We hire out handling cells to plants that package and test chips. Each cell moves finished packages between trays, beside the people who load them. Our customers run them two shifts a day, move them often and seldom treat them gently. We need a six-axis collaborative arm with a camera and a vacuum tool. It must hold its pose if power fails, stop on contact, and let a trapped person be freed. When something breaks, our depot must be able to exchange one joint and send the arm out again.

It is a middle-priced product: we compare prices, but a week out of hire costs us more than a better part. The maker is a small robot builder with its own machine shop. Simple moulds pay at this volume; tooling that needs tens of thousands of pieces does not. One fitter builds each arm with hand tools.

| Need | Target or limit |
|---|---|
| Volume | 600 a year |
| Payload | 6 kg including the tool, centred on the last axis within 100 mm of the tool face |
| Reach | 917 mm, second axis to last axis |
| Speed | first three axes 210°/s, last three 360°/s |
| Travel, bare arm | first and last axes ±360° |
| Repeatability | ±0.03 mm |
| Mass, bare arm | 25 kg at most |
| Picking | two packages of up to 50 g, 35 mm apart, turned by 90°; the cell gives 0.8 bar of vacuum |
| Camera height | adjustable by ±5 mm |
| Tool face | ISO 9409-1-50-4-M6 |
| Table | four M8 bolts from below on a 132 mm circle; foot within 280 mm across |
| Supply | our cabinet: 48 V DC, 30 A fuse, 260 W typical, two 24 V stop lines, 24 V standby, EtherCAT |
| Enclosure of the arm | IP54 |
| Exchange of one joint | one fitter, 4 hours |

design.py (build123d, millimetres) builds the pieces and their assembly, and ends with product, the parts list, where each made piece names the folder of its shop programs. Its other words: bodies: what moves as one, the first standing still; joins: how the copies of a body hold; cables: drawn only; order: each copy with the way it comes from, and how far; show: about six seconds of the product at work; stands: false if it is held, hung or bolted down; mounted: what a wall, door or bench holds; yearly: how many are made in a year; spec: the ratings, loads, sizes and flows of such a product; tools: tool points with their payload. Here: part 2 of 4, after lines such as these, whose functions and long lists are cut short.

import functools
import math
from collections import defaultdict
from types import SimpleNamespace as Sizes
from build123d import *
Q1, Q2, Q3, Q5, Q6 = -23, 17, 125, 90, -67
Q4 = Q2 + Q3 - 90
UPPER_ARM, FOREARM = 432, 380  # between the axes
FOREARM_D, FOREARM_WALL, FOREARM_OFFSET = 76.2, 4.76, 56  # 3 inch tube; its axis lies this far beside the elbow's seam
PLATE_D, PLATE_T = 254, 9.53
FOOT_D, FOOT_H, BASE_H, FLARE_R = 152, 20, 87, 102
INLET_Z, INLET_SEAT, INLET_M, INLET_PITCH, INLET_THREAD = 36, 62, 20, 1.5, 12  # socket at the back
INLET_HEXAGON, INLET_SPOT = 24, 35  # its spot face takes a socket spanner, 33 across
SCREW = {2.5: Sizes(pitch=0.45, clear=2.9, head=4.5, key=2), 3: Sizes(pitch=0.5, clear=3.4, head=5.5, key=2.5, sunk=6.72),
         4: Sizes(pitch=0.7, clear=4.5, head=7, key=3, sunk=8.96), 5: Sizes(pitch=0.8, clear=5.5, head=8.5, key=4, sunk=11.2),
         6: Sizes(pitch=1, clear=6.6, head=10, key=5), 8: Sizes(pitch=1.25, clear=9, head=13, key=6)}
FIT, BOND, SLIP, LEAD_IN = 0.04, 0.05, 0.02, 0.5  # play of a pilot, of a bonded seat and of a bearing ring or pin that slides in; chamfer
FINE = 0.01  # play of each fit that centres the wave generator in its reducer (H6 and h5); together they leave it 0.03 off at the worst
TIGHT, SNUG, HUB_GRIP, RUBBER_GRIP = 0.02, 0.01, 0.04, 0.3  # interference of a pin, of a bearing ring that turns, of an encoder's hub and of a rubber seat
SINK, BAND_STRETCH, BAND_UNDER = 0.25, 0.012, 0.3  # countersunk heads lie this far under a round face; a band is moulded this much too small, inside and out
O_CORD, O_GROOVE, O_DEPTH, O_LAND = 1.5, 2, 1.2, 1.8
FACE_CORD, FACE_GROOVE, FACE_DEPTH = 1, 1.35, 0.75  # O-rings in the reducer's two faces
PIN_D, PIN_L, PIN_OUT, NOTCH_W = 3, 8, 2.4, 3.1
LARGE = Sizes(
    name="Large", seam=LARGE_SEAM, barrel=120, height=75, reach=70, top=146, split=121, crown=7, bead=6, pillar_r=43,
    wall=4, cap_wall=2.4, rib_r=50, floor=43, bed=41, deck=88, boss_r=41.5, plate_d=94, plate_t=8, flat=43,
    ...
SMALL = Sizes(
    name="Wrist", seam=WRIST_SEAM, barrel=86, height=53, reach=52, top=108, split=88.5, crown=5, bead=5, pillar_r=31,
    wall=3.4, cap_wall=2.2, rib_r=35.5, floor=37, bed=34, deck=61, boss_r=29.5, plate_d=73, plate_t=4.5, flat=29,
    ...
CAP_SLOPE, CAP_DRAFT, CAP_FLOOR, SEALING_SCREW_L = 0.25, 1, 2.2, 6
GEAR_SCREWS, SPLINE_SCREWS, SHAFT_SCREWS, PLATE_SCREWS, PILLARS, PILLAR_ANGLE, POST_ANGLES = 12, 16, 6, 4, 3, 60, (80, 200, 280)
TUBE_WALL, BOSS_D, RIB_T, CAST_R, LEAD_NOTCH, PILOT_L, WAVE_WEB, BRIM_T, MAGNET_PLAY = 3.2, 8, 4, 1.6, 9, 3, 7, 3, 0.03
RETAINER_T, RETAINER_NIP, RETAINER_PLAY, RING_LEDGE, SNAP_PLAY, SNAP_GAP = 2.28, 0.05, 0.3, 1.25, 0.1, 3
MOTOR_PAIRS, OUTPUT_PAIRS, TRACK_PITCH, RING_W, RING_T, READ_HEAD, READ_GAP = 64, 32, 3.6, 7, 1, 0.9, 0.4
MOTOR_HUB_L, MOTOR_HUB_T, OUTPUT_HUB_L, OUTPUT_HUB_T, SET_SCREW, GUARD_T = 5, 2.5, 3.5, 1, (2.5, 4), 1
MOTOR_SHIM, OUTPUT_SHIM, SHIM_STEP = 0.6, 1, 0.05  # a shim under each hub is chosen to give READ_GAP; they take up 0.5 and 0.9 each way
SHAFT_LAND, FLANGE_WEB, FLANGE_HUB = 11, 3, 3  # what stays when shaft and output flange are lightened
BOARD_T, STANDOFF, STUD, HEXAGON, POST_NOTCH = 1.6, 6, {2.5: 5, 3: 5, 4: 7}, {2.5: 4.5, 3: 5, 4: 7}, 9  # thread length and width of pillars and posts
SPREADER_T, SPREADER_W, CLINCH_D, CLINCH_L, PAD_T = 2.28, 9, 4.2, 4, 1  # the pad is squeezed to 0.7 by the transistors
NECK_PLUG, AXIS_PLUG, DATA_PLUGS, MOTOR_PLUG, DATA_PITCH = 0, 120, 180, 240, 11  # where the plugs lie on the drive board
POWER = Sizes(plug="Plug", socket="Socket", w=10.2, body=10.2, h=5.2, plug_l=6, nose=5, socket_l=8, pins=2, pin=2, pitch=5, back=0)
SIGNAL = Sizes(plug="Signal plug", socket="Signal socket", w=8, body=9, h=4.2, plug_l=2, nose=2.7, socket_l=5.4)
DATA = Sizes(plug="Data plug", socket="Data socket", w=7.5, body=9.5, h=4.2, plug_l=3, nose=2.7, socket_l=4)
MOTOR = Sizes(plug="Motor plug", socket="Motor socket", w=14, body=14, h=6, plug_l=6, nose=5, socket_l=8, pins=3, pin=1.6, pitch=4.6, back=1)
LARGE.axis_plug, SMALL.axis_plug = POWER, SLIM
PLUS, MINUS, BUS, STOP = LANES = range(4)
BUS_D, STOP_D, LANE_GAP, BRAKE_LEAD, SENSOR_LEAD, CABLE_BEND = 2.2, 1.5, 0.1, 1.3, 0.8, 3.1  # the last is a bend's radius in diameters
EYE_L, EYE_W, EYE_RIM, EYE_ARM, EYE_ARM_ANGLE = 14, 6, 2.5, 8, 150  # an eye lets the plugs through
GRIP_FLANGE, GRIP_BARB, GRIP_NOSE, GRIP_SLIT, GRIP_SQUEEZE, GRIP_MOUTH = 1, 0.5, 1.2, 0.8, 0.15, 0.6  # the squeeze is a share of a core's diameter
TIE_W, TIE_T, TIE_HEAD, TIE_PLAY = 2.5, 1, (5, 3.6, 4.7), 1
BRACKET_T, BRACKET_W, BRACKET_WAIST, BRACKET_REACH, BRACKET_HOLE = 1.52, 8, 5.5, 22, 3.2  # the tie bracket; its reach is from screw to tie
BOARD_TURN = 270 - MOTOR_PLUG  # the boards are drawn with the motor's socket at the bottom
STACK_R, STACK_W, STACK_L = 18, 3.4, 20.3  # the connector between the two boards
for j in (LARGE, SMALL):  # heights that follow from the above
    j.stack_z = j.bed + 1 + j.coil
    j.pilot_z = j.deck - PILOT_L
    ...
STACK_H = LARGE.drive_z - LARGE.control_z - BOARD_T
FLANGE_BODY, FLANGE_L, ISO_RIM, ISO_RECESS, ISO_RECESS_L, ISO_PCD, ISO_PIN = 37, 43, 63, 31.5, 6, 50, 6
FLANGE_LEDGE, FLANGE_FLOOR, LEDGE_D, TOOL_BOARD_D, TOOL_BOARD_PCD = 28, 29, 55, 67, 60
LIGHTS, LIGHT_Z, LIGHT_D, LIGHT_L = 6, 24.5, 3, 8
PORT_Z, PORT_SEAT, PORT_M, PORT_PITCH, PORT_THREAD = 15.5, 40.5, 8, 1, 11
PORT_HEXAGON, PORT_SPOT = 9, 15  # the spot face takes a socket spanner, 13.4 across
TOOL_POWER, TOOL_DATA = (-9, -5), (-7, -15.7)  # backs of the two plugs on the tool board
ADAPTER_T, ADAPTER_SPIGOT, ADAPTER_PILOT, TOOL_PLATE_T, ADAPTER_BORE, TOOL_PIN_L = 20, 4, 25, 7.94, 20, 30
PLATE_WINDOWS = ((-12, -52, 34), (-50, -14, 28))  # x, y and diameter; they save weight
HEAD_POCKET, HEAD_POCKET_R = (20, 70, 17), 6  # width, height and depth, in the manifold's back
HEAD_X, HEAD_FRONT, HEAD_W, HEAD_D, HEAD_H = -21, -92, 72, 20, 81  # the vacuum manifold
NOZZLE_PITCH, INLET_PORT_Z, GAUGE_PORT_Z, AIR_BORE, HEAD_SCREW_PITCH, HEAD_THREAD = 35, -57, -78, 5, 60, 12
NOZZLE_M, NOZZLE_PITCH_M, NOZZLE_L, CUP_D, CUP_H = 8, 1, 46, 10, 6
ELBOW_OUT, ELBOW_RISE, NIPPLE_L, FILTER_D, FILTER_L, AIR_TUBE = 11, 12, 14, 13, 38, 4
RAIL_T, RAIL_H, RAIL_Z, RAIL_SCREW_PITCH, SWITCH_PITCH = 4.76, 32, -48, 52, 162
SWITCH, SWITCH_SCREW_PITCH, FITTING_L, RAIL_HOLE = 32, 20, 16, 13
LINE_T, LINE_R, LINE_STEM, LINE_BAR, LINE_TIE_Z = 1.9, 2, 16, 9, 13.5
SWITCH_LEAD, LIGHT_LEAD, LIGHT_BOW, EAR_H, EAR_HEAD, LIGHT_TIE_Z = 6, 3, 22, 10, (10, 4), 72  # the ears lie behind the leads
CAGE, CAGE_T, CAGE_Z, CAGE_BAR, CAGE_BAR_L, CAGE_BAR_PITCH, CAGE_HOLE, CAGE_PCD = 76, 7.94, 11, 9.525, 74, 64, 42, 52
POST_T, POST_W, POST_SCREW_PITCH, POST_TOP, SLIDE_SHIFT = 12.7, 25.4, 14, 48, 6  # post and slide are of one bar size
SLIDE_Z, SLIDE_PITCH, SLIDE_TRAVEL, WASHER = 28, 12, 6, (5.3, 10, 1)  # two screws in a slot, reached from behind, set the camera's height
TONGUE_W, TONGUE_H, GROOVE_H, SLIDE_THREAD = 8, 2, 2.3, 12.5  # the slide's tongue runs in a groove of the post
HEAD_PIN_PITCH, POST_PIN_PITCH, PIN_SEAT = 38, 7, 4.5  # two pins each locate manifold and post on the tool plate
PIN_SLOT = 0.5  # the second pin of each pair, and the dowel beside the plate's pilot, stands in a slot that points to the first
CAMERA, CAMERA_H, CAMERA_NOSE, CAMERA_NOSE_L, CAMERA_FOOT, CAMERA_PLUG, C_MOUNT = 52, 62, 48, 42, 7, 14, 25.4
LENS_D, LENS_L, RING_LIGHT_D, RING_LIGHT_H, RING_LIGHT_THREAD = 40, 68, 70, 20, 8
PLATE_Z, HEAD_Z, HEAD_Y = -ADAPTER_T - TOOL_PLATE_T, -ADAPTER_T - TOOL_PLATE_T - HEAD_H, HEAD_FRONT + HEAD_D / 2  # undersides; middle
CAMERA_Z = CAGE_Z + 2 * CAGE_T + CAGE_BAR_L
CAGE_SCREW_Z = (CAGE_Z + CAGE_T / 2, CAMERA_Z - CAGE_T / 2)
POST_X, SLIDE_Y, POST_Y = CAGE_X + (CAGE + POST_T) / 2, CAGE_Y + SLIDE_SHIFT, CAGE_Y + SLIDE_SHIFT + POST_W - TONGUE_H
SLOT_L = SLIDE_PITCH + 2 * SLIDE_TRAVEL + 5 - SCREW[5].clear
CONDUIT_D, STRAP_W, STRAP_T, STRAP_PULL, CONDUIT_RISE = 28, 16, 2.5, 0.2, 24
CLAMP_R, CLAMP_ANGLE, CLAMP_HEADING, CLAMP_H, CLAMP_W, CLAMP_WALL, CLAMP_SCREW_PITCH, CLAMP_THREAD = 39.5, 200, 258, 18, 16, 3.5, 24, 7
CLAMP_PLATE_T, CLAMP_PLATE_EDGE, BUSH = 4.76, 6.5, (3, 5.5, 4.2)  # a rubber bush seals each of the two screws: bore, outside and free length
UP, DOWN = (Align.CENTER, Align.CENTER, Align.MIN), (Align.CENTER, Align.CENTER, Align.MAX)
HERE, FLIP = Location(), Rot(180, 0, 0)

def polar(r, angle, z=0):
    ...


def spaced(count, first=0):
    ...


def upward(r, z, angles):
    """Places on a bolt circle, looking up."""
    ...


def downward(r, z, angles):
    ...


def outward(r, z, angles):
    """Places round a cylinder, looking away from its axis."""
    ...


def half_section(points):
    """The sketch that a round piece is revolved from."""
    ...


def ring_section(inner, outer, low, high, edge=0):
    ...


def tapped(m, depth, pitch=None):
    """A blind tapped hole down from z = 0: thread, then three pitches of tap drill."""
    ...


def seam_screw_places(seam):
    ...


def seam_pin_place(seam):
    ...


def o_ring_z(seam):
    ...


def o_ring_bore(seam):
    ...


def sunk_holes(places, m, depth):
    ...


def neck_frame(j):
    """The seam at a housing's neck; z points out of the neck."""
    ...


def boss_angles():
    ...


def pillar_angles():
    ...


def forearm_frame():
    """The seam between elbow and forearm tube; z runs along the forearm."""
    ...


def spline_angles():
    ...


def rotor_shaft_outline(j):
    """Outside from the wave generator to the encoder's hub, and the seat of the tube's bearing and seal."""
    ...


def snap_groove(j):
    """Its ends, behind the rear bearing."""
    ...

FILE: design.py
def rotor_shaft(j):
    outside, inside = rotor_shaft_outline(j)
    with BuildPart() as shaft:
        land = j.shaft_z + SHAFT_LAND  # the wall stays thick round the screws
        bore = [(j.shaft_room / 2, land + 0.3 * (j.shaft_room - j.shaft_bore)), (j.shaft_bore / 2, land), (j.shaft_bore / 2, j.shaft_z)]
        revolve(half_section([*outside, *inside, *bore]), Axis.Z)
        revolve(ring_section(j.snap_ring[0], j.rear[1], *snap_groove(j)), Axis.Z, mode=Mode.SUBTRACT)
        with Locations(Pos(0, 0, j.flats_z)), PolarLocations(j.drive_flats / 2, 2):  # two flats drive the brake's disc and take the hub's set screw
            Box(j.drive_seat, j.drive_seat, j.shaft_end, align=(Align.MIN, Align.CENTER, Align.MIN), mode=Mode.SUBTRACT)
        with Locations(*downward(j.shaft_pcd / 2, j.shaft_z, spaced(SHAFT_SCREWS))):
            add(tapped(2.5, 6), mode=Mode.SUBTRACT)
    return shaft.part


def make_large_rotor_shaft():
    return rotor_shaft(LARGE)


def make_wrist_rotor_shaft():
    return rotor_shaft(SMALL)


def track_radius(j, pairs):
    """Midway between a ring's two tracks."""
    return pairs * j.pole / math.pi - TRACK_PITCH / 2


def motor_hub_outline(j):
    """Outside from the ring's pilot to the shim on the shaft's shoulder, and the bore under the recess in which the output's hub turns."""
    pilot, rim, boss, recess = (j.motor_ring - BOND) / 2 - RING_W, j.motor_ring / 2, j.drive_seat / 2 + 3.5, j.output_ring / 2 + 0.5
    top, under, low = j.ring_z + RING_T / 2, j.ring_z - MOTOR_HUB_T, j.shaft_end - MOTOR_HUB_L
    outside = [(pilot, top), (pilot, j.ring_z), (rim, j.ring_z), (rim, under), (boss, under), (boss, low)]
    return outside, [(recess, top), (recess, j.shaft_end), (j.hub_seat / 2, j.shaft_end), (j.hub_seat / 2, low)]


def set_screw_place(j, r):
    """Over a flat of the shaft, where the housing's rim is lowest."""
    return outward(r, j.shaft_end - MOTOR_HUB_L / 2, [180])[0]


def motor_hub(j):
    outside, inside = motor_hub_outline(j)
    with BuildPart() as hub:
        revolve(half_section([*outside, *inside[::-1]]), Axis.Z)
        with Locations(set_screw_place(j, j.hub_seat / 2 - 1)):
            Cylinder(SET_SCREW[0] / 2, j.motor_ring, align=UP, mode=Mode.SUBTRACT)
    return hub.part


def make_large_motor_encoder_hub():
    return motor_hub(LARGE)


def make_wrist_motor_encoder_hub():
    return motor_hub(SMALL)


def output_hub_outline(j):
    """Is pressed onto the tube until its lip meets the shim; lifting the motor's hub draws it off. Outside from the top, inside from below."""
    pilot, rim, seat, top, low = (j.output_ring - BOND) / 2 - RING_W, j.output_ring / 2, (j.tube - SLIP - HUB_GRIP) / 2, j.lip_z + OUTPUT_HUB_T, j.ring_z - OUTPUT_HUB_T
    return [(pilot, top, 0.3), (pilot, j.ring_z), (rim, j.ring_z), (rim, low)], [(seat, low, 0.3), (seat, j.lip_z), (j.tube_bore / 2, j.lip_z), (j.tube_bore / 2, top)]


def output_hub(j):
    outside, inside = output_hub_outline(j)
    with BuildPart() as hub:
        revolve(half_section([*outside, *inside]), Axis.Z)
    return hub.part


def make_large_output_encoder_hub():
    return output_hub(LARGE)


def make_wrist_output_encoder_hub():
    return output_hub(SMALL)


def brake_angles():
    return spaced(3)


def brake_plate_outline(j):
    """Outside from the pilot in the motor tube; inside from the retainer's recess over the rear bearing's seat to its shoulder."""
    pilot, seat, recess, floor = (j.stator + BOND - FINE) / 2, (j.rear[1] + FINE) / 2, (j.brake + RETAINER_PLAY) / 2, j.retainer_z - RETAINER_NIP
    shoulder = j.rear[1] / 2 - RING_LEDGE
    outside = [(pilot, j.pilot_z, LEAD_IN), (pilot, j.deck), (j.plate_d / 2, j.deck), (j.plate_d / 2, j.brake_z)]
    inside = [(recess, j.brake_z, 0.3), (recess, floor), (seat, floor, 0.3), (seat, j.rear_z), (shoulder, j.rear_z), (shoulder, j.pilot_z)]
    return outside, inside


def brake_plate(j):
    outside, inside = brake_plate_outline(j)
    with BuildPart() as plate:
        revolve(half_section([*outside, *inside]), Axis.Z)
        with BuildSketch(Plane.XY.offset(j.deck)):  # ways for the harness and the motor's lead
            with Locations((j.flat, 0)):
                Rectangle(j.plate_d, j.plate_d, align=(Align.MIN, Align.CENTER))
            with PolarLocations(j.flat + j.plate_d / 2, 1, MOTOR_PLUG):
                SlotOverall(j.plate_d, LEAD_NOTCH)
        extrude(amount=j.plate_t, mode=Mode.SUBTRACT)
        for radius, angles, d in ((j.boss_r, boss_angles(), SCREW[3].clear), (j.pillar_r, pillar_angles(), 3), (j.post_r, POST_ANGLES, 4), (j.brake_pcd / 2, brake_angles(), j.brake_m)):
            with Locations(*upward(radius, j.brake_z, angles)):
                Hole(d / 2)
    return plate.part


def bearing_retainer(j):
    """Lies under the brake, whose screws draw it onto the rear bearing's outer ring."""
    with BuildPart() as retainer:
        with BuildSketch():
            Circle(j.brake / 2)
            Circle(j.rear[1] / 2 - RING_LEDGE, mode=Mode.SUBTRACT)
            with Locations(*upward(j.brake_pcd / 2, 0, brake_angles())):
                Circle(SCREW[j.brake_m].clear / 2, mode=Mode.SUBTRACT)
        extrude(amount=RETAINER_T)
    return retainer.part


def make_large_bearing_retainer():
    return bearing_retainer(LARGE)


def make_wrist_bearing_retainer():
    return bearing_retainer(SMALL)


def make_large_brake_plate():
    return brake_plate(LARGE)


def make_wrist_brake_plate():
    return brake_plate(SMALL)


def spreader_window(j):
    """Leaves a rim, a shelf under the bridge, and an arm to the axis."""
    with BuildSketch() as window:
        Circle(j.board_d / 2 - SPREADER_W)
        with PolarLocations(j.bridge_r - j.pad[0] / 2 - 0.5, 1, MOTOR_PLUG):
            Rectangle(j.board_d, j.board_d, align=(Align.MIN, Align.CENTER), mode=Mode.SUBTRACT)
        with PolarLocations(j.board_d / 4, 1, EYE_ARM_ANGLE):
            Rectangle(j.board_d / 2, EYE_ARM, mode=Mode.SUBTRACT)
    return window.sketch


def eye_places(j):
    """Over the cable tube, and where the harness rises from the neck; the cores lie along y."""
    return Rot(0, 0, AXIS_PLUG), Pos(j.neck_r, 0)


def heat_spreader(j):
    """Carries the drive board, the cap and the harness's two grips, and takes the bridge's heat to the three posts."""
    with BuildPart() as spreader:
        with BuildSketch():
            Circle(j.board_d / 2)
            add(spreader_window(j), mode=Mode.SUBTRACT)
            with PolarLocations(j.flat, 1, MOTOR_PLUG):
                Rectangle(j.board_d, j.board_d, align=(Align.MIN, Align.CENTER), mode=Mode.SUBTRACT)
            with Locations(*upward(j.post_r, 0, POST_ANGLES)):
                Circle(POST_NOTCH / 2 + 0.5)
            with Locations(*eye_places(j)):
                SlotOverall(EYE_L + 2 * EYE_RIM, EYE_W + 2 * EYE_RIM, rotation=90)
                SlotOverall(EYE_L, EYE_W, rotation=90, mode=Mode.SUBTRACT)
        extrude(amount=SPREADER_T)
        with Locations(*upward(j.post_r, 0, POST_ANGLES)):
            Hole(SCREW[4].clear / 2)
        with Locations(*upward(j.pillar_r, 0, pillar_angles())):
            Hole(CLINCH_D / 2)
    return spreader.part


def make_large_heat_spreader():
    return heat_spreader(LARGE)


def make_wrist_heat_spreader():
    return heat_spreader(SMALL)


def joint_board(j, hole):
    """Round, with flats where the cables rise past it, and notches that keep it clear of the posts."""
    with BuildPart() as board:
        with BuildSketch():
            Circle(j.board_d / 2)
            Circle(hole / 2, mode=Mode.SUBTRACT)
            with Locations(*[Rot(0, 0, angle + BOARD_TURN) * Pos(j.flat, 0) for angle in (NECK_PLUG, MOTOR_PLUG)]):
                Rectangle(j.board_d, j.board_d, align=(Align.MIN, Align.CENTER), mode=Mode.SUBTRACT)
            with Locations(*[Rot(0, 0, angle + BOARD_TURN) * Pos(j.post_r + POST_NOTCH / 2, 0) for angle in POST_ANGLES]):
                SlotCenterToCenter(POST_NOTCH, POST_NOTCH, mode=Mode.SUBTRACT)
            with PolarLocations(j.pillar_r, PILLARS, PILLAR_ANGLE + BOARD_TURN):
                Circle(3.2 / 2, mode=Mode.SUBTRACT)
        extrude(amount=BOARD_T)
    return board.part


def control_board(j):
    return joint_board(j, j.output_ring - 2 * RING_W + 1)


def make_large_control_board():
    return control_board(LARGE)


def make_wrist_control_board():
    return control_board(SMALL)


def drive_sockets(j):
    """Kind and place of each socket: power at the neck and at the axis, the motor, signals in and out. A place lies at the plug's back, and its x looks into the socket."""
    outer = [Rot(0, 0, angle) * Pos(r, 0) * Rot(0, 0, 180) for angle, r in ((NECK_PLUG, j.neck_plug_r), (MOTOR_PLUG, j.plug_r))]
    data = [(SIGNAL, Rot(0, 0, DATA_PLUGS) * Pos(j.data_r, aside)) for aside in pair(0, -DATA_PITCH)]
    return [(POWER, outer[0]), (j.axis_plug, Rot(0, 0, AXIS_PLUG) * Pos(j.axis_plug_r, 0)), (MOTOR, outer[1]), *data]


def tool_sockets():
    return [(POWER, Pos(*TOOL_POWER)), (DATA, Pos(*TOOL_DATA))]


def pin_places(kind, place):
    """The power pins of a socket."""
    return [place * Pos(kind.plug_l + kind.socket_l / 2 + kind.back, (k - (kind.pins - 1) / 2) * kind.pitch) for k in range(kind.pins)]


def drive_board(j):
    with BuildPart() as board:
        add(joint_board(j, j.drive_hole))
        for kind, place in drive_sockets(j)[:3]:
            with Locations(*pin_places(kind, Rot(0, 0, BOARD_TURN) * place)):
                Hole(kind.pin / 2)
    return board.part


def make_large_drive_board():
    return drive_board(LARGE)


def make_wrist_drive_board():
    return drive_board(SMALL)


def tool_board_angles():
    return spaced(3, 30)


def make_tool_board():
    with BuildPart() as board:
        with BuildSketch():
            Circle(TOOL_BOARD_D / 2)
            with PolarLocations(TOOL_BOARD_PCD / 2, 3, tool_board_angles()[0]):
                Circle(2.7 / 2, mode=Mode.SUBTRACT)
            with Locations(*pin_places(*tool_sockets()[0])):
                Circle(POWER.pin / 2, mode=Mode.SUBTRACT)
        extrude(amount=BOARD_T)
    return board.part


def lane_sizes(j):
    return j.core, j.core, BUS_D, STOP_D


def row_width(sizes):
    return sum(sizes) + LANE_GAP * (len(sizes) - 1)


def lane_offset(sizes, lane):
    """From the middle of a row of cores."""
    return row_width(sizes[:lane + 1]) - (sizes[lane] + row_width(sizes)) / 2


def grip_levels():
    """From the nose up: height, and how far it stands beyond the eye."""
    return (-GRIP_NOSE, -RUBBER_GRIP), (0, GRIP_BARB), (SPREADER_T, RUBBER_GRIP / 2), (SPREADER_T + GRIP_FLANGE, GRIP_FLANGE)


def lead_grip(j):
    """Is opened at its slit, laid round the cores and pushed into an eye, which squeezes it onto them; drawn as moulded."""
    (nose, under), (_, barb), (neck_top, body), (top, flange) = grip_levels()
    sizes = lane_sizes(j)
    with BuildPart() as grip:
        for low, high, beyond, taper in ((0, nose, barb, math.degrees(math.atan2(barb - under, GRIP_NOSE))), (0, neck_top, body, 0), (neck_top, top, flange, 0)):
            with BuildSketch(Plane.XY.offset(low)):
                SlotOverall(EYE_L + 2 * beyond, EYE_W + 2 * beyond, rotation=90)
            extrude(amount=high - low, taper=taper)
        for lane in LANES:
            r = round(sizes[lane] * (1 - GRIP_SQUEEZE), 1) / 2
            with Locations((0, lane_offset(sizes, lane))):
                add(turned([(0, nose), (r + GRIP_MOUTH / 2, nose), (r, 0), (r, neck_top), (r + GRIP_MOUTH, top), (0, top)]), mode=Mode.SUBTRACT)
        with Locations((0, lane_offset(sizes, PLUS))):
            Box(GRIP_SLIT, EYE_L, 3 * top, align=(Align.CENTER, Align.MIN, Align.CENTER), mode=Mode.SUBTRACT)
    return grip.part


def make_large_lead_grip():
    return lead_grip(LARGE)


def make_wrist_lead_grip():
    return lead_grip(SMALL)


def make_tie_bracket():
    """The cores run along it, and are tied to its waist."""
    notch = (BRACKET_W - BRACKET_WAIST) / 2
    with BuildPart() as bracket:
        with BuildSketch():
            SlotCenterPoint((BRACKET_REACH / 4, 0), (0, 0), BRACKET_W)
            with Locations((BRACKET_W / 2, 0)):
                RectangleRounded(BRACKET_REACH + 1, BRACKET_W, 1, align=(Align.MIN, Align.CENTER))
            with Locations((BRACKET_REACH, 0)), GridLocations(0, BRACKET_W, 1, 2):
                Rectangle(TIE_W + TIE_PLAY, 2 * notch, mode=Mode.SUBTRACT)
            Circle(BRACKET_HOLE / 2, mode=Mode.SUBTRACT)
        extrude(amount=BRACKET_T)
    return bracket.part


# ---------------------------------------------------------------- bought pieces inside a joint

def turned(points, holes=(), d=0):
    """A round piece with a ring of through holes."""
    with BuildPart() as piece:
        revolve(half_section(points), Axis.Z)
        if holes:
            with Locations(*holes):
                Hole(d / 2, LARGE.top)
    return piece.part


def plain_ring(inner, outer, low, high, edge=0):
    with BuildPart() as ring:
        revolve(ring_section(inner, outer, low, high, edge), Axis.Z)
    return ring.part


def gear_angles():
    return spaced(GEAR_SCREWS, 15)


def raceway(j, radius):
    """The vee on which the crossed rollers run."""
    middle, depth = (j.race_z + j.seat - BRIM_T) / 2, j.size / 10
    return [(radius, middle - depth), (radius + depth * 0.7, middle), (radius, middle + depth)]


def face_groove(bore, z, depth):
    """For an O-ring, from the inside outward."""
    return [(bore / 2, z), (bore / 2, z + depth), (bore / 2 + FACE_GROOVE, z + depth), (bore / 2 + FACE_GROOVE, z)]


def make_circular_spline(j):
    inner, outer, top = j.teeth / 2 + 0.05, (j.spline - FIT) / 2, j.face + j.spline_w
    return turned([(inner, j.face), *face_groove(j.spline_seal, j.face, FACE_DEPTH), (outer, j.face, 0.3), (outer, top), (inner, top)], upward(j.spline_pcd / 2, 0, spline_angles()), SCREW[j.m].clear)


def make_output_inner_ring(j):
    low, high, bore, race = j.face + j.spline_w, j.seat - BRIM_T - 0.5, j.teeth / 2 + 1.5, j.brim / 2 - 0.03
    outline = [(bore, low), ((j.spline - FIT) / 2, low), ((j.spline - FIT) / 2, j.race_z), (race, j.race_z), *raceway(j, race), (race, high), (bore, high)]
    with BuildPart() as ring:
        revolve(half_section(outline), Axis.Z)
        with Locations(*downward(j.spline_pcd / 2, low, spline_angles())):
            Cylinder(j.m / 2, 9, align=DOWN, mode=Mode.SUBTRACT)
    return ring.part


def make_output_outer_ring(j):
    high, race, outer = j.seat - BRIM_T, j.brim / 2, (j.gear - FINE) / 2
    outline = [(race, high), *raceway(j, race)[::-1], (race, j.race_z), (outer, j.race_z), (outer, high)]
    return turned(outline, upward(j.gear_pcd / 2, 0, gear_angles()), SCREW[j.m].clear)


def make_flexspline(j):
    cup, wall, mouth, brim, outer = j.teeth / 2, 0.6, j.face + 0.5, j.brim / 2, (j.gear - FINE) / 2
    outline = [(cup - wall, mouth), (cup, mouth), (cup, j.seat - 1 - wall), (brim, j.seat - 1 - wall), (brim, j.seat - BRIM_T), (outer, j.seat - BRIM_T),
               (outer, j.seat, 0.3), *face_groove(j.brim_seal, j.seat, -FACE_DEPTH)[::-1], (brim + 0.5, j.seat), (brim + 0.5, j.seat - 1), (cup - wall, j.seat - 1)]
    return turned(outline, upward(j.gear_pcd / 2, 0, gear_angles()), SCREW[j.m].clear)


def wave_screw_seat(j):
    return j.shaft_z - 3.5


def make_wave_generator(j):
    cam, low, high, bore = j.teeth / 2 - 0.65, j.face + 1, j.face + j.spline_w - 0.5, j.shaft_bore / 2
    recess, heads, hub_top = (j.front[0] + SNUG + FINE) / 2, j.shaft_pcd / 2 + 3, max(high + 0.5, j.shaft_z + PILOT_L)
    outline = [(heads, low), (cam, low, 0.5), (cam, high, 0.5), (recess + 3, high), (recess + 3, hub_top), (recess, hub_top), (recess, j.shaft_z),
               (bore, j.shaft_z), (bore, wave_screw_seat(j)), (heads, wave_screw_seat(j))]
    return turned(outline, upward(j.shaft_pcd / 2, 0, spaced(SHAFT_SCREWS)), SCREW[2.5].clear)


def make_stator(j):
    """The lamination stack, with 18 slots."""
    with BuildPart() as stack:
        with BuildSketch(Plane.XY.offset(j.stack_z)):
            Circle(j.stator / 2)
            Circle(j.stator_bore / 2, mode=Mode.SUBTRACT)
            add(stator_slots(j), mode=Mode.SUBTRACT)
        extrude(amount=j.stack)
    return stack.part


def stator_slots(j):
    inner, outer = j.stator_bore / 2 + 1, j.stator / 2 - j.rim - 0.5
    with BuildSketch() as slots:
        with PolarLocations((inner + outer) / 2, 18):
            Rectangle(outer - inner, inner * 0.2)
    return slots.sketch


def make_windings(j):
    with BuildPart() as coils:
        with BuildSketch(Plane.XY.offset(j.stack_z)):
            add(stator_slots(j))
        extrude(amount=j.stack)
        for low in (j.stack_z - j.coil, j.stack_z + j.stack):
            revolve(ring_section(j.stator_bore + 1, j.stator - 2 * j.rim, low, low + j.coil), Axis.Z)
    return coils.part


def make_magnet_ring(j):
    return plain_ring(j.rotor_bore, j.stator_bore - 1.2, j.stack_z, j.stack_z + j.stack, 0.3)


def ball_track(bearing, play):
    """The inner ring's outside with its groove."""
    r, middle, depth = (bearing[0] + 0.32 * (bearing[1] - bearing[0])) / 2 + play, bearing[2] / 2, (bearing[1] - bearing[0]) / 20
    return [(r, 0), (r, middle - 2 * depth), (r - depth, middle), (r, middle + 2 * depth), (r, bearing[2])]


def make_inner_ring(bearing):
    return turned([(bearing[0] / 2, 0, 0.2), *ball_track(bearing, 0), (bearing[0] / 2, bearing[2], 0.2)])


def make_outer_ring(bearing):
    """With the balls and seals."""
    return turned([(bearing[1] / 2, 0, 0.2), *ball_track(bearing, 0.02), (bearing[1] / 2, bearing[2], 0.2)])


def make_lip_seal(sizes):
    """Its lip looks down, towards the grease."""
    shaft, outer, width = sizes[0] / 2, (sizes[1] + RUBBER_GRIP) / 2, sizes[2]
    return turned([(outer, 0, 0.3), (outer, width), (shaft + 0.6, width), (shaft - 0.1, 1.2), (shaft - 0.1, 0.8), (shaft + 0.9, 0.8), (shaft + 1.6, width - 1), (outer - 1, width - 1), (outer - 1, 0)])


def make_wave_washer(j):
    return plain_ring(j.rear[1] - 3.6, j.rear[1] - 0.4, 0, j.washer)


def make_snap_ring(j):
    """As it lies in its groove."""
    groove, width, thickness = j.snap_ring
    with BuildPart() as ring:
        revolve(ring_section(groove, groove + 2 * width, 0, thickness), Axis.Z)
        Box(groove, SNAP_GAP, 2 * thickness, align=(Align.MIN, Align.CENTER, Align.CENTER), mode=Mode.SUBTRACT)
    return ring.part


def shim_sizes(j, which):
    """Bore, outside and middle thickness."""
    return (j.hub_seat, j.hub_seat + 4, MOTOR_SHIM) if which == "motor" else (j.tube_bore, j.tube - 0.2, OUTPUT_SHIM)


def brake_levels(j):
    """Undersides of disc, armature and magnet body; drawn released."""
    disc = j.brake_z + 1.6
    return disc, disc + j.brake_disc + 0.1, disc + j.brake_disc + 2.1


def make_brake_body(j):
    """Friction plate, three sleeves and the magnet body with its coil and springs."""
    disc, _, magnet = brake_levels(j)
    places = upward(j.brake_pcd / 2, j.brake_z, brake_angles())
    with BuildPart() as body:
        for low, high in ((j.brake_z, disc - 0.1), (magnet, j.brake_z + j.brake_l)):
            revolve(ring_section(j.drive_seat + 8, j.brake, low, high), Axis.Z)
        with Locations(*places):
            Cylinder(j.brake_m / 2 + 1, j.brake_l, align=UP)
            Hole(SCREW[j.brake_m].clear / 2)
    return body.part


def make_brake_armature(j):
    _, low, high = brake_levels(j)
    return turned([((j.drive_seat + 8) / 2, low), (j.brake / 2, low), (j.brake / 2, high), ((j.drive_seat + 8) / 2, high)], upward(j.brake_pcd / 2, 0, brake_angles()), j.brake_m + 2.1)


def flatted_bore(j, low, high):
    with BuildPart() as bore:
        with BuildSketch(Plane.XY.offset(low)):
            Circle((j.drive_seat + FIT) / 2)
            Rectangle(j.drive_flats + FIT, 2 * j.drive_seat, mode=Mode.INTERSECT)
        extrude(amount=high - low)
    return bore.part


def make_brake_disc(j):
    low = brake_levels(j)[0]
    with BuildPart() as disc:
        revolve(ring_section(0, j.brake_pcd - j.brake_m - 4, low, low + j.brake_disc), Axis.Z)
        revolve(ring_section(0, j.drive_seat + 6, j.brake_z + 1, j.hub_end), Axis.Z)
        add(flatted_bore(j, j.brake_z, j.hub_end), mode=Mode.SUBTRACT)
    return disc.part


def make_encoder_ring(outside):
    return plain_ring(outside - 2 * RING_W, outside, 0, RING_T)


def make_thermal_pad(j):
    with BuildPart() as pad:
        Box(*j.pad, PAD_T, align=UP)
    return pad.part


def make_cable_guard(j):
    """Lines the tube's mouth, which lies on z = 0."""
    bore, sleeve = j.tube_bore / 2 - 0.6, (j.tube_bore + RUBBER_GRIP) / 2
    return turned([(bore, -5), (sleeve, -5, 0.3), (sleeve, 0), (j.tube / 2, 0), (j.tube / 2, GUARD_T), (bore, GUARD_T, 0.6)])


def make_standoff(m, length):
    """Male and female."""
    with BuildPart() as pillar:
        with BuildSketch():
            RegularPolygon(HEXAGON[m] / 2, 6, major_radius=False)
        extrude(amount=length)
        Cylinder(m / 2, STUD[m], align=DOWN)
        with Locations((0, 0, length)):
            Cylinder(m / 2, STUD[m], align=DOWN, mode=Mode.SUBTRACT)
    return pillar.part


def make_clinch_standoff(length):
    return plain_ring(3, CLINCH_D, 0, length)


def plug_nose(kind, grip=0):
    """Keyed by a cut corner."""
    with BuildPart() as nose:
        with BuildSketch():
            Rectangle(kind.w - 2, kind.h - 2 + grip)
            with Locations(((kind.w - 2) / 2, (kind.h - 2) / 2)):
                Rectangle(1.5, 1.5, rotation=45, mode=Mode.SUBTRACT)
        extrude(amount=-kind.nose)
    return nose.part


def make_socket(kind):
    with BuildPart() as socket:
        Box(kind.body, kind.h, kind.socket_l, align=DOWN)
        add(plug_nose(kind), mode=Mode.SUBTRACT)
    return socket.part


def make_plug(kind):
    with BuildPart() as plug:
        Box(kind.w, kind.h - 0.4, kind.plug_l, align=UP)
        add(plug_nose(kind, 2 * TIGHT))
    return plug.part


def make_stack_header():
    with BuildPart() as header:
        Box(STACK_W, STACK_L, 2, align=UP)
        Box(STACK_W - 1.6, STACK_L - 1.6, 5, align=UP)
    return header.part


def make_stack_socket():
    with BuildPart() as socket:
        with Locations((0, 0, 2)):
            Box(STACK_W, STACK_L, STACK_H - 2, align=UP)
        Box(STACK_W - 1.6, STACK_L - 1.6, 5, align=UP, mode=Mode.SUBTRACT)
    return socket.part


# ---------------------------------------------------------------- standard parts and panel parts

def key_socket(across, top, depth):
    with BuildPart() as socket:
        with BuildSketch(Plane.XY.offset(top)):
            RegularPolygon(across / 2, 6, major_radius=False)
        extrude(amount=-depth)
    return socket.part


def make_cap_screw(m, length):
    with BuildPart() as screw:
        revolve(half_section([(0, -length), (m / 2, -length, 0.3), (m / 2, 0), (SCREW[m].head / 2, 0), (SCREW[m].head / 2, m, m / 12), (0, m)]), Axis.Z)
        add(key_socket(SCREW[m].key, m, 0.55 * m), mode=Mode.SUBTRACT)
    return screw.part


def make_sunk_screw(m, length):
    head = SCREW[m].sunk / 2
    with BuildPart() as screw:
        revolve(half_section([(0, -length), (m / 2, -length, 0.3), (m / 2, m / 2 - head), (head, 0), (0, 0)]), Axis.Z)
        add(key_socket({3: 2, 4: 2.5, 5: 3}[m], 0, 0.4 * m), mode=Mode.SUBTRACT)
    return screw.part


def make_set_screw(m, length):
    with BuildPart() as screw:
        revolve(half_section([(0, -length), (m / 2, -length, 0.3), (m / 2, 0), (0, 0)]), Axis.Z)
        add(key_socket(1.3, 0, 0.4 * length), mode=Mode.SUBTRACT)
    return screw.part


def make_washer(bore, outside, thickness):
    return plain_ring(bore, outside, 0, thickness)


def make_dowel(d, length):
    return turned([(0, 0), (d / 2, 0, 0.3), (d / 2, length, 0.3), (0, length)])


def make_o_ring(bore, cord):
    with BuildPart() as ring:
        Torus((bore + cord) / 2, cord / 2)
    return ring.part


def make_tie(web, thickness, width, d):
    """Drawn tight round a web under y = 0 and a row of cores on it, with its head behind the web."""
    with BuildSketch() as held:
        Rectangle(web, thickness, align=(Align.CENTER, Align.MAX))
        with Locations(*[(x, d / 2) for x in {*pair(0, width - d)}]):
            Circle(d / 2 + LANE_GAP)
        make_hull()
    with BuildPart() as tie:
        with BuildSketch():
            offset(held.sketch, TIE_T)
            with Locations((0, -thickness)):
                Rectangle(*TIE_HEAD[:2], align=(Align.CENTER, Align.MAX))
            add(held.sketch, mode=Mode.SUBTRACT)
        extrude(amount=TIE_W / 2, both=True)
    return tie.part


def panel_part(m, thread, across, outline):
    """A hexagon that seats on z = 0, a thread below it, and a round front."""
    with BuildPart() as part:
        with BuildSketch():
            RegularPolygon(across / 2, 6, major_radius=False)
        extrude(amount=outline[0][1])
        Cylinder(m / 2, thread, align=DOWN)
        revolve(half_section([(0, outline[0][1]), *outline, (0, outline[-1][1])]), Axis.Z)
    return part.part


def make_inlet():
    return panel_part(INLET_M, INLET_THREAD, INLET_HEXAGON, [(10, 4), (10, 8), (11.5, 8), (11.5, 20, 0.8), (9, 20), (9, 10)])


def make_tool_port():
    return panel_part(PORT_M, PORT_THREAD, PORT_HEXAGON, [(4.3, 2), (4.3, 4, 0.3), (3.4, 4), (3.4, 2.5)])


def make_button():
    return panel_part(PORT_M, PORT_THREAD, PORT_HEXAGON, [(4.3, 2), (4.3, 2.6, 0.3), (3, 2.6), (3, 3.2, 0.3)])


def make_light_pipe():
    stem, head = (LIGHT_D - BOND) / 2, LIGHT_D / 2 + 0.5
    return turned([(0, -LIGHT_L), (stem, -LIGHT_L, 0.3), (stem, 0), (head, 0), (head, 0.7, 0.4), (0, 0.7)])


# ---------------------------------------------------------------- the tool

def pair(x, pitch):
    return [x - pitch / 2, x + pitch / 2]


def iso_angles():
    return spaced(4, 45)

def adapter_outline():
    """From the pilot in the tool plate up to the spigot in the ISO 9409-1-50-4-M6 flange."""
    pilot, spigot, rim = (ADAPTER_PILOT - FIT) / 2, (ISO_RECESS - FIT) / 2, ISO_RIM / 2
    return [(pilot, -ADAPTER_T - ADAPTER_SPIGOT, LEAD_IN), (pilot, -ADAPTER_T), (rim, -ADAPTER_T, LEAD_IN), (rim, 0, LEAD_IN), (spigot, 0), (spigot, ADAPTER_SPIGOT, LEAD_IN)]


def make_tool_adapter():
    with BuildPart() as adapter:
        revolve(half_section([(ADAPTER_BORE / 2, -ADAPTER_T - ADAPTER_SPIGOT), *adapter_outline(), (ADAPTER_BORE / 2, ADAPTER_SPIGOT)]), Axis.Z)
        with Locations(*upward(ISO_PCD / 2, 0, iso_angles())):
            Hole(SCREW[6].clear / 2)
        with Locations((ISO_PCD / 2, 0)):
            Hole((ISO_PIN - TIGHT) / 2)
    return adapter.part


def head_screw_spots():
    return [(x, HEAD_Y) for x in pair(HEAD_X, HEAD_SCREW_PITCH)]


def post_spots():
    return [(POST_X, y) for y in pair(POST_Y, POST_SCREW_PITCH)]


def head_pin_spots():
    return [(x, HEAD_Y) for x in pair(HEAD_X, HEAD_PIN_PITCH)]


def post_pin_spots():
    return [(x, POST_Y) for x in pair(POST_X, POST_PIN_PITCH)]


def pin_seats(hole, slot):
    """For two pins that stand in a line along x."""
    with BuildSketch() as seats:
        with Locations(hole):
            Circle((PIN_D + SLIP) / 2)
        with Locations(slot):
            SlotCenterToCenter(PIN_SLOT, PIN_D + FIT)
    return seats.sketch


def tool_plate_blank():
    """With a tongue in front for the manifold, and a wing at the left for the camera's post."""
    side, left, right, neck_y = ISO_RIM / 2 + 2, HEAD_X - HEAD_W / 2, HEAD_X + HEAD_W / 2, HEAD_FRONT + 35
    wing = [(POST_X - POST_T / 2 - 3, y) for y in pair(POST_Y, -POST_W - 6)]
    with BuildPart() as blank:
        with BuildSketch():
            Polygon((side, side), (-side / 2, side), *wing, (left, neck_y), (left, HEAD_FRONT), (right, HEAD_FRONT), (right, neck_y), (side, -side), align=None)
            fillet(vertices().filter_by(lambda corner: corner.Y < side - 1), 5)
            fillet(vertices().filter_by(lambda corner: corner.Y > side - 1), side - 8)
            for x, y, window in ((0, 0, ADAPTER_PILOT), *PLATE_WINDOWS):
                with Locations((x, y)):
                    Circle(window / 2, mode=Mode.SUBTRACT)
        extrude(amount=TOOL_PLATE_T)
    return blank.part


def make_tool_plate():
    with BuildPart() as plate:
        add(tool_plate_blank())
        with Locations(*upward(ISO_PCD / 2, 0, iso_angles())):
            Hole(SCREW[6].clear / 2)
        with BuildSketch():
            with Locations((ISO_PCD / 2, 0)):
                SlotCenterToCenter(PIN_SLOT, ISO_PIN + FIT)
        extrude(amount=TOOL_PLATE_T, mode=Mode.SUBTRACT)
        with Locations(*head_pin_spots(), *post_pin_spots()):
            Hole((PIN_D - TIGHT) / 2)
        with Locations(*head_screw_spots()):
            Hole(SCREW[5].clear / 2)
        add(sunk_holes([Pos(*spot, SINK) * FLIP for spot in post_spots()], 5, TOOL_PLATE_T), mode=Mode.SUBTRACT)
    return plate.part


def front_place(x, z):
    """On the manifold's front; z of the place looks out, and its x up."""
    return Location(Plane((x, HEAD_FRONT, z), x_dir=(0, 0, 1), z_dir=(0, -1, 0)))


def back_place(x, z, off=0):
    return Location(Plane((x, HEAD_FRONT + HEAD_D + off, z), x_dir=(-1, 0, 0), z_dir=(0, 1, 0)))


def nozzle_places():
    return [Pos(x, HEAD_Y, HEAD_Z) * FLIP for x in pair(HEAD_X, NOZZLE_PITCH)]


def make_manifold():
    """Each nozzle has its own passage, with a port for the vacuum in front and one for its switch behind."""
    ports = [place(x, z) for x in pair(HEAD_X, NOZZLE_PITCH) for place, z in ((front_place, INLET_PORT_Z), (back_place, GAUGE_PORT_Z))]
    with BuildPart() as block:
        with BuildSketch(Plane.XZ.offset(-HEAD_FRONT)):
            with Locations((HEAD_X, HEAD_Z + HEAD_H / 2)):
                RectangleRounded(HEAD_W, HEAD_H, 1.5)
        extrude(amount=-HEAD_D)
        with BuildSketch(Plane(back_place(HEAD_X, HEAD_Z + HEAD_H / 2))):
            RectangleRounded(*HEAD_POCKET[:2], HEAD_POCKET_R)
        extrude(amount=-HEAD_POCKET[2], mode=Mode.SUBTRACT)
        with Locations(*nozzle_places()):
            add(tapped(NOZZLE_M, 9, NOZZLE_PITCH_M), mode=Mode.SUBTRACT)
            Cylinder(AIR_BORE / 2, INLET_PORT_Z - HEAD_Z + 3, align=DOWN, mode=Mode.SUBTRACT)
        with Locations(*ports):
            Cylinder(5 / 2, 6, align=DOWN, mode=Mode.SUBTRACT)
            Cylinder((5 - SCREW[5].pitch) / 2, HEAD_D / 2, align=DOWN, mode=Mode.SUBTRACT)
        with Locations(*[(*spot, PLATE_Z) for spot in head_screw_spots()]):
            add(tapped(5, HEAD_THREAD), mode=Mode.SUBTRACT)
        with BuildSketch(Plane.XY.offset(PLATE_Z)):
            add(pin_seats(*head_pin_spots()))
        extrude(amount=-PIN_SEAT, mode=Mode.SUBTRACT)
        with Locations(*[back_place(x, RAIL_Z) for x in pair(HEAD_X, RAIL_SCREW_PITCH)]):
            add(tapped(4, 9), mode=Mode.SUBTRACT)
    return block.part


def switch_screw_spots():
    return [(x, z) for x, z in zip(pair(0, SWITCH_SCREW_PITCH), pair(0, SWITCH_SCREW_PITCH))]


def make_switch_rail():
    with BuildPart() as rail:
        with BuildSketch():
            RectangleRounded(SWITCH_PITCH + SWITCH, RAIL_H, 3)
            with GridLocations(RAIL_SCREW_PITCH, 0, 2, 1):
                Circle(SCREW[4].clear / 2, mode=Mode.SUBTRACT)
            with GridLocations(SWITCH_PITCH, 0, 2, 1):
                with Locations((0, (RAIL_H + EAR_H) / 2)):
                    Rectangle(SWITCH_LEAD, EAR_H)
                with Locations((0, (RAIL_H + EAR_HEAD[1]) / 2 + EAR_H)):
                    SlotOverall(*EAR_HEAD)
                Circle(RAIL_HOLE / 2, mode=Mode.SUBTRACT)
                with Locations(*switch_screw_spots()):
                    Circle(SCREW[3].clear / 2, mode=Mode.SUBTRACT)
        extrude(amount=RAIL_T)
    return rail.part


def line_bracket_front():
    """How far its upright stands before its screws: it touches the backs of the tubes."""
    return HEAD_D / 2 + ELBOW_OUT - AIR_TUBE / 2


def line_bracket_foot():
    """As far as the bend."""
    with BuildSketch() as foot:
        RectangleRounded(HEAD_W, LINE_STEM, 3)
        Rectangle(LINE_STEM, line_bracket_front() - LINE_T - LINE_R, align=(Align.CENTER, Align.MAX))
        with GridLocations(HEAD_SCREW_PITCH, 0, 2, 1):
            Circle(SCREW[5].clear / 2, mode=Mode.SUBTRACT)
    return foot.sketch


def line_bracket_upright():
    """From the bend up; each tie goes through a slot and round an end of the cross bar."""
    height = LINE_TIE_Z + ADAPTER_T - LINE_T - LINE_R
    with BuildSketch() as upright:
        Rectangle(LINE_STEM, height, align=(Align.CENTER, Align.MIN))
        with Locations((0, height)):
            RectangleRounded(NOZZLE_PITCH + AIR_TUBE, LINE_BAR, 2)
            with GridLocations(NOZZLE_PITCH - AIR_TUBE - TIE_T - TIE_PLAY, 0, 2, 1):
                Rectangle(TIE_T + TIE_PLAY, TIE_W + TIE_PLAY, mode=Mode.SUBTRACT)
    return upright.sketch


def make_line_bracket():
    front, outer = line_bracket_front(), LINE_R + LINE_T
    with BuildPart() as bracket:
        extrude(line_bracket_foot(), LINE_T)
        with BuildSketch(Plane.XZ.offset(front - outer)):
            Rectangle(LINE_STEM, LINE_T, align=(Align.CENTER, Align.MIN))
        revolve(axis=Axis((0, outer - front, outer), (-1, 0, 0)), revolution_arc=90)
        with BuildSketch(Plane((0, -front, outer), x_dir=(1, 0, 0), z_dir=(0, -1, 0))):
            add(line_bracket_upright())
        extrude(amount=-LINE_T)
    return bracket.part


def post_foot_places():
    return [Pos(0, y, -ADAPTER_T) * FLIP for y in pair(0, POST_SCREW_PITCH)]


def post_pin_places():
    return [Pos(x, 0, -ADAPTER_T) * FLIP for x in pair(0, POST_PIN_PITCH)]


def make_camera_post():
    with BuildPart() as post:
        with Locations((0, 0, -ADAPTER_T)):
            Box(POST_T, POST_W, POST_TOP + ADAPTER_T, align=UP)
        with Locations(*post_foot_places()):
            add(tapped(5, 10), mode=Mode.SUBTRACT)
        with BuildSketch(Plane.XY.offset(-ADAPTER_T)):
            add(pin_seats(*[(x, 0) for x in pair(0, POST_PIN_PITCH)]))
        extrude(amount=PIN_SEAT, mode=Mode.SUBTRACT)
        with BuildSketch(Plane.XZ.offset(POST_W / 2)):
            with Locations((0, POST_TOP)):
                SlotCenterToCenter(2 * (POST_TOP - CAGE_Z + SLIDE_TRAVEL), TONGUE_W, rotation=90)
        extrude(amount=-GROOVE_H, mode=Mode.SUBTRACT)
        with BuildSketch(Plane.XZ):
            with Locations((0, SLIDE_Z)):
                SlotCenterToCenter(SLOT_L, SCREW[5].clear, rotation=90)
        extrude(amount=POST_W, both=True, mode=Mode.SUBTRACT)
    return post.part


def slide_cage_places():
    return [Pos(POST_T / 2, y, z) * Rot(0, 90, 0) for y in pair(0, POST_SCREW_PITCH) for z in CAGE_SCREW_Z]


def slide_clamp_places():
    return [Pos(0, POST_W / 2, z) * Rot(-90, 0, 0) for z in pair(SLIDE_Z, SLIDE_PITCH)]


def make_camera_slide():
    with BuildPart() as slide:
        with Locations((0, 0, CAGE_Z)):
            Box(TONGUE_W - FIT, POST_W, CAMERA_Z - CAGE_Z, align=UP)
        with Locations((0, -TONGUE_H / 2, CAGE_Z)):
            Box(POST_T, POST_W - TONGUE_H, CAMERA_Z - CAGE_Z, align=UP)
        with Locations(*slide_cage_places()):
            Hole(SCREW[4].clear / 2)
        with Locations(*slide_clamp_places()):
            add(tapped(5, SLIDE_THREAD), mode=Mode.SUBTRACT)
    return slide.part


def cage_bar_spots():
    return [(x, y) for x in pair(0, CAGE_BAR_PITCH) for y in pair(0, CAGE_BAR_PITCH)]


def cage_edge_places():
    return [Pos(CAGE / 2, y, CAGE_T / 2) * Rot(0, 90, 0) for y in pair(SLIDE_SHIFT, POST_SCREW_PITCH)]


def make_cage_plate():
    """The lower one carries the ring light, the upper one the camera."""
    with BuildPart() as plate:
        with BuildSketch():
            RectangleRounded(CAGE, CAGE, 2)
            Circle(CAGE_HOLE / 2, mode=Mode.SUBTRACT)
        extrude(amount=CAGE_T)
        with Locations(*cage_bar_spots()):
            Hole(SCREW[4].clear / 2)
        with Locations(*upward(CAGE_PCD / 2, 0, iso_angles())):
            Hole(SCREW[3].clear / 2)
        with Locations(*cage_edge_places()):
            add(tapped(4, 9.5), mode=Mode.SUBTRACT)
    return plate.part


def make_cage_bar():
    with BuildPart() as bar:
        Box(CAGE_BAR, CAGE_BAR, CAGE_BAR_L, align=UP)
        with Locations(FLIP, Pos(0, 0, CAGE_BAR_L)):
            add(tapped(4, 10), mode=Mode.SUBTRACT)
    return bar.part


def make_camera():
    """Its front, with a C mount (1"-32), lies on z = 0."""
    with BuildPart() as camera:
        with Locations((0, 0, CAMERA_NOSE_L)):
            Box(CAMERA, CAMERA, CAMERA_H - CAMERA_NOSE_L, align=UP)
        fillet(camera.edges().filter_by(Axis.Z), 5)
        chamfer(camera.faces().sort_by(Axis.Z)[-1].edges(), 4)
        Cylinder(CAMERA_NOSE / 2, CAMERA_NOSE_L, align=UP)
        Cylinder(CAGE_PCD / 2 + 4, CAMERA_FOOT, align=UP)
        with Locations((0, 0, CAMERA_H)):
            Cylinder(7, CAMERA_PLUG, align=UP)
        Cylinder(C_MOUNT / 2, 6, align=UP, mode=Mode.SUBTRACT)
        with Locations(*upward(CAGE_PCD / 2, 0, iso_angles())):
            Cylinder(3 / 2, CAMERA_FOOT, align=UP, mode=Mode.SUBTRACT)
    return camera.part


def make_lens():
    """C mount, with rings for focus and iris."""
    r = LENS_D / 2
    steps = [(r - 2, 0), (r - 2, -14), (r, -14, 0.5), (r, -26, 0.5), (r - 1.5, -26), (r - 1.5, -32), (r, -32, 0.5), (r, -48, 0.5), (r - 1, -48), (r - 1, -LENS_L)]
    return turned([(0, 4), (C_MOUNT / 2, 4), (C_MOUNT / 2, 0), *steps, (r - 3, -LENS_L), (r - 5, 3 - LENS_L), (0, 3 - LENS_L)])


def make_ring_light():
    r, bore = RING_LIGHT_D / 2, CAGE_HOLE / 2
    with BuildPart() as light:
        revolve(half_section([(bore, 0), (r, 0), (r, -RING_LIGHT_H, 1), (r - 3, -RING_LIGHT_H), (bore + 2, 6 - RING_LIGHT_H), (bore, 6 - RING_LIGHT_H)]), Axis.Z)
        with Locations(*upward(CAGE_PCD / 2, 0, iso_angles())):
            Cylinder(3 / 2, RING_LIGHT_THREAD, align=DOWN, mode=Mode.SUBTRACT)
    return light.part


def switch_windows():
    """Middle, width and height of the display and of the row of keys."""
    return (3, 25, 16), (-10, 25, 5)


def make_pressure_switch():
    """Its back, with the M5 port, lies on z = 0."""
    with BuildPart() as switch:
        Box(SWITCH, SWITCH, SWITCH, align=DOWN)
        fillet(switch.edges().filter_by(Axis.Z), 2)
        for y, width, height in switch_windows():
            with Locations((0, y, -SWITCH)):
                Box(width, height, 1, align=UP, mode=Mode.SUBTRACT)
        Cylinder(5 / 2, 6, align=DOWN, mode=Mode.SUBTRACT)
        with Locations(*switch_screw_spots()):
            Cylinder(3 / 2, 6, align=DOWN, mode=Mode.SUBTRACT)
    return switch.part


def make_switch_window(which):
    y, width, height = switch_windows()[which]
    with BuildPart() as window:
        with Locations((0, y, -SWITCH)):
            Box(width, height, 1, align=UP)
    return window.part


def make_fitting():
    with BuildPart() as fitting:
        add(panel_part(5, 4, 10, [(4.9, 4), (4.9, FITTING_L - 2, 0.6), (3, FITTING_L - 2), (3, FITTING_L - 1), (4, FITTING_L - 1), (4, FITTING_L)]))
        Hole(2.5 / 2)
        with Locations((0, 0, FITTING_L)):
            Cylinder(AIR_TUBE / 2 + 0.1, 14, align=DOWN, mode=Mode.SUBTRACT)
    return fitting.part


def make_air_elbow():
    """Screwed in along z; the nipple goes in from x."""
    with BuildPart() as elbow:
        add(panel_part(5, 4, 8, [(3.9, 4), (3.9, ELBOW_OUT)]))
        with Locations(Pos(0, 0, ELBOW_OUT) * Rot(0, 90, 0) * Pos(0, 0, -6)):
            Cylinder(5.25, ELBOW_RISE + 6, align=UP)
        with Locations(Pos(0, 0, ELBOW_OUT) * Rot(0, 90, 0) * Pos(0, 0, -2)):
            Cylinder(AIR_TUBE / 2, ELBOW_RISE + 2, align=UP, mode=Mode.SUBTRACT)
        with Locations((0, 0, ELBOW_OUT)):
            Cylinder(2.5 / 2, ELBOW_OUT + 4, align=DOWN, mode=Mode.SUBTRACT)
    return elbow.part


def make_nipple():
    stem, bore = AIR_TUBE / 2, 2.5 / 2
    return turned([(bore, -8), (stem, -8, 0.3), (stem, 0), (4.5, 0, 1), (4.5, NIPPLE_L, 1), (stem, NIPPLE_L), (stem, NIPPLE_L + 8, 0.3), (bore, NIPPLE_L + 8)])


def make_filter():
    r, bore = FILTER_D / 2, AIR_TUBE / 2
    return turned([(bore, 0), (r - 1.5, 0, 0.5), (r - 1.5, 7), (r, 9), (r, FILTER_L - 13), (r - 1, FILTER_L - 12), (r - 1, FILTER_L - 4), (bore + 1, FILTER_L - 4), (bore + 1, FILTER_L - 9), (bore, FILTER_L - 9)])


def make_filter_collar():
    r, bore = FILTER_D / 2 - 1, AIR_TUBE / 2
    return turned([(bore, FILTER_L - 9), (bore + 1, FILTER_L - 9), (bore + 1, FILTER_L - 4), (r, FILTER_L - 4), (r, FILTER_L, 0.5), (bore, FILTER_L)])


def make_nozzle():
    with BuildPart() as nozzle:
        add(panel_part(NOZZLE_M, 7, 12, [(5, 4), (5, 24, 1), (3, 24), (3, 30), (4, 30), (4, 34, 0.5), (2, 34), (2, NOZZLE_L + 1), (2 + RUBBER_GRIP, NOZZLE_L + 1), (2, NOZZLE_L + 2)]))
        Hole(1)
    return nozzle.part


def make_suction_cup():
    return turned([(2, 0), (3.5, 0), (3.5, CUP_H - 3), (CUP_D / 2, CUP_H - 0.5), (CUP_D / 2, CUP_H), (CUP_D / 2 - 0.7, CUP_H), (1, CUP_H - 3), (1, 2), (2, 2)])


def make_strap(link, play):
    """Is pulled tight round a link, and holds the conduit on its +x side."""
    centre = link / 2 + CONDUIT_RISE
    with BuildPart() as strap:
        with BuildSketch():
            Circle(link / 2 + STRAP_T)
            with Locations((centre, 0)):
                Circle(CONDUIT_D / 2 + STRAP_T + 0.5)
                Rectangle(CONDUIT_RISE + STRAP_T, CONDUIT_D - 4, align=(Align.MAX, Align.CENTER))
                Circle((CONDUIT_D + play) / 2, mode=Mode.SUBTRACT)
            Circle(link / 2 - STRAP_PULL, mode=Mode.SUBTRACT)
        extrude(amount=STRAP_W / 2, both=True)
    return strap.part


def clamp_place():
    """On the plate of the conduit's clamp, from the middle of the cap; x runs along the conduit."""
    return Pos(polar(CLAMP_R, CLAMP_ANGLE, CLAMP_PLATE_T)) * Rot(0, 0, CLAMP_HEADING)


def clamp_screw_places():
    return [Pos(0, y) * FLIP for y in pair(0, CLAMP_SCREW_PITCH)]


def clamp_plate_places():
    """Over the two screws of the cap, and under the two of the clamp."""
    return upward(SMALL.pillar_r, CLAMP_PLATE_T, pillar_angles()[:2]), [clamp_place() * Pos(0, 0, SINK - CLAMP_PLATE_T) * place for place in clamp_screw_places()]


def make_clamp_plate():
    cap_screws, clamp_screws = clamp_plate_places()
    with BuildPart() as plate:
        with BuildSketch():
            Polygon(*[tuple(place.position)[:2] for place in (*cap_screws, *clamp_screws)], align=None)
            offset(amount=CLAMP_PLATE_EDGE)
        extrude(amount=CLAMP_PLATE_T)
        with Locations(*cap_screws):
            Hole(SCREW[3].clear / 2)
        add(sunk_holes(clamp_screws, 4, CLAMP_PLATE_T), mode=Mode.SUBTRACT)
    return plate.part


def make_conduit_clamp():
    outer = CONDUIT_D / 2 + CLAMP_WALL
    with BuildPart() as clamp:
        with BuildSketch(Plane.YZ):
            Rectangle(2 * outer, CLAMP_H, align=(Align.CENTER, Align.MIN))
            with Locations((0, CLAMP_H)):
                Circle(outer)
                Circle(CONDUIT_D / 2 - STRAP_PULL, mode=Mode.SUBTRACT)
        extrude(amount=CLAMP_W / 2, both=True)
        with Locations(*clamp_screw_places()):
            Cylinder(4 / 2, CLAMP_THREAD, align=DOWN, mode=Mode.SUBTRACT)
    return clamp.part


def bush_seat():
    """The depth of a screw's recess in the cap; the plate squeezes the bush into it by 12%."""
    return SMALL.top - SMALL.boss_z - CAP_FLOOR


# ---------------------------------------------------------------- the chain of links

def next_housing(output):
    """The wrist housing whose neck sits on an output flange."""
    return output * neck_frame(SMALL).inverse()


def turn(angle):
    return Rot(0, 0, angle)


FOOT = Pos(0, 0, PLATE_T)
BASE_SEAM = FOOT * Pos(0, 0, BASE_H)
CASE_1 = BASE_SEAM * turn(Q1)
CASE_2 = CASE_1 * neck_frame(LARGE) * turn(Q2)
UPPER = CASE_2 * neck_frame(LARGE)
CASE_3 = CASE_2 * Pos(UPPER_ARM, 0, 0) * turn(180)
ELBOW = CASE_3 * turn(180 + Q3)
FOREARM_TUBE = ELBOW * forearm_frame()
CASE_4 = ELBOW * Pos(FOREARM, 0, SMALL.height - FOREARM_OFFSET) * Rot(0, 180, 0)
CASE_5 = next_housing(CASE_4 * turn(Q4))
CASE_6 = next_housing(CASE_5 * turn(Q5))
FLANGE = CASE_6 * turn(Q6)
TOOL = FLANGE * Pos(0, 0, -FLANGE_L)
CAP_6 = CASE_6 * Pos(0, 0, SMALL.top)

LINKS = ["base", "shoulder", "upper arm", "forearm", "wrist 1", "wrist 2", "flange"]
# case and out are the frames of housing and output flange. In J1 and J2 the housing turns on a standing flange, so their supply comes up the axis (hand 1)
J1, J2, J3, J4, J5, J6 = JOINTS = [
    Sizes(name="J1", hand=1, j=LARGE, housing="Large housing", case=CASE_1, out=BASE_SEAM, case_on="shoulder", out_on="base", pose=Q1, travel=360),
    Sizes(name="J2", hand=1, j=LARGE, housing="Large housing", case=CASE_2, out=CASE_1 * neck_frame(LARGE), case_on="upper arm", out_on="shoulder", pose=Q2, travel=360),
    Sizes(name="J3", hand=-1, j=LARGE, housing="Large housing", case=CASE_3, out=ELBOW, case_on="upper arm", out_on="forearm", pose=Q3, travel=165),
    Sizes(name="J4", hand=-1, j=SMALL, housing="First wrist housing", case=CASE_4, out=CASE_4 * turn(Q4), case_on="forearm", out_on="wrist 1", pose=Q4, travel=360),
    Sizes(name="J5", hand=-1, j=SMALL, housing="Wrist housing", case=CASE_5, out=CASE_5 * turn(Q5), case_on="wrist 1", out_on="wrist 2", pose=Q5, travel=360),
    Sizes(name="J6", hand=-1, j=SMALL, housing="Wrist housing", case=CASE_6, out=FLANGE, case_on="wrist 2", out_on="flange", pose=Q6, travel=360)]


# ---------------------------------------------------------------- copies, joins and the order of assembly

PLACES, AT, BODIES, JOINS = defaultdict(list), {}, {link: [] for link in LINKS}, []


def numbers(vector):
    return [round(v, 4) + 0.0 for v in vector]


def fitter(body, frame):
    """Gives a function that fits copies of a piece to a body, at places in a frame, and returns their names."""
    def fit(piece, *places):
        names = []
        for place in places or [HERE]:
            PLACES[piece].append(frame * place)
            names.append(f"{piece}-{len(PLACES[piece])}")
            AT[names[-1]] = frame * place
        BODIES.setdefault(body, []).extend(names)
        return names
    return fit


def join(copies, host, how):
    JOINS.extend([copy, host[0], how] for copy in copies)
    return copies


def way(frame, along=(0, 0, 1)):
    return numbers((frame * Pos(along)).position - frame.position)


def first(copies):
    return [{"put": copies}]


def put(copies, travel):
    """The copies come along their own z, from below if travel is negative; those from one side go in together."""
    sides = defaultdict(list)
    for copy in copies:
        sides[tuple(way(AT[copy], (0, 0, math.copysign(1, travel))))].append(copy)
    return [{"put": names, "from": list(side), "travel": abs(travel)} for side, names in sides.items()]


def put_group(name, steps, frame, travel):
    return [{"group": name, "steps": steps}, {"put": ["@" + name], "from": way(frame, (0, 0, math.copysign(1, travel))), "travel": abs(travel)}]


def stretched(copies):
    return [{"put": copies, "in_place": "opened"}]


def tied(ties, host):
    return [{"put": join(ties, host, "tie"), "in_place": "wound"}]


def cap_screw(m, length):
    return f"Cap screw M{m}x{length}"


def sunk_screw(m, length):
    return f"Countersunk screw M{m}x{length}"


def o_ring(bore, cord):
    return f"O-ring {bore:g}x{cord:g}"


def dress_spigot(fit, seam, spigot):
    pin = join(fit("Clocking pin", seam_pin_place(seam)), spigot, "press")
    return put(pin, PIN_L + 2) + stretched(fit(o_ring(o_ring_bore(seam), O_CORD), Pos(0, 0, o_ring_z(seam))))


def dress_socket(fit, seam, frame=HERE):
    return put(fit(f"{seam.name} slide ring", frame * Pos(0, 0, seam.width / 2 - seam.slide)), 5)


def close_seam(fit, seam):
    screws = fit(sunk_screw(seam.m, seam.screw), *seam_screw_places(seam))
    return put(screws, seam.screw + 2) + stretched(fit(f"{seam.name} band"))


def socket_mouth(kind, place, z):
    """Of a socket that lies on a board at z."""
    return place * Location(Plane((kind.plug_l, 0, z + kind.h / 2), x_dir=(0, -1, 0), z_dir=(-1, 0, 0)))
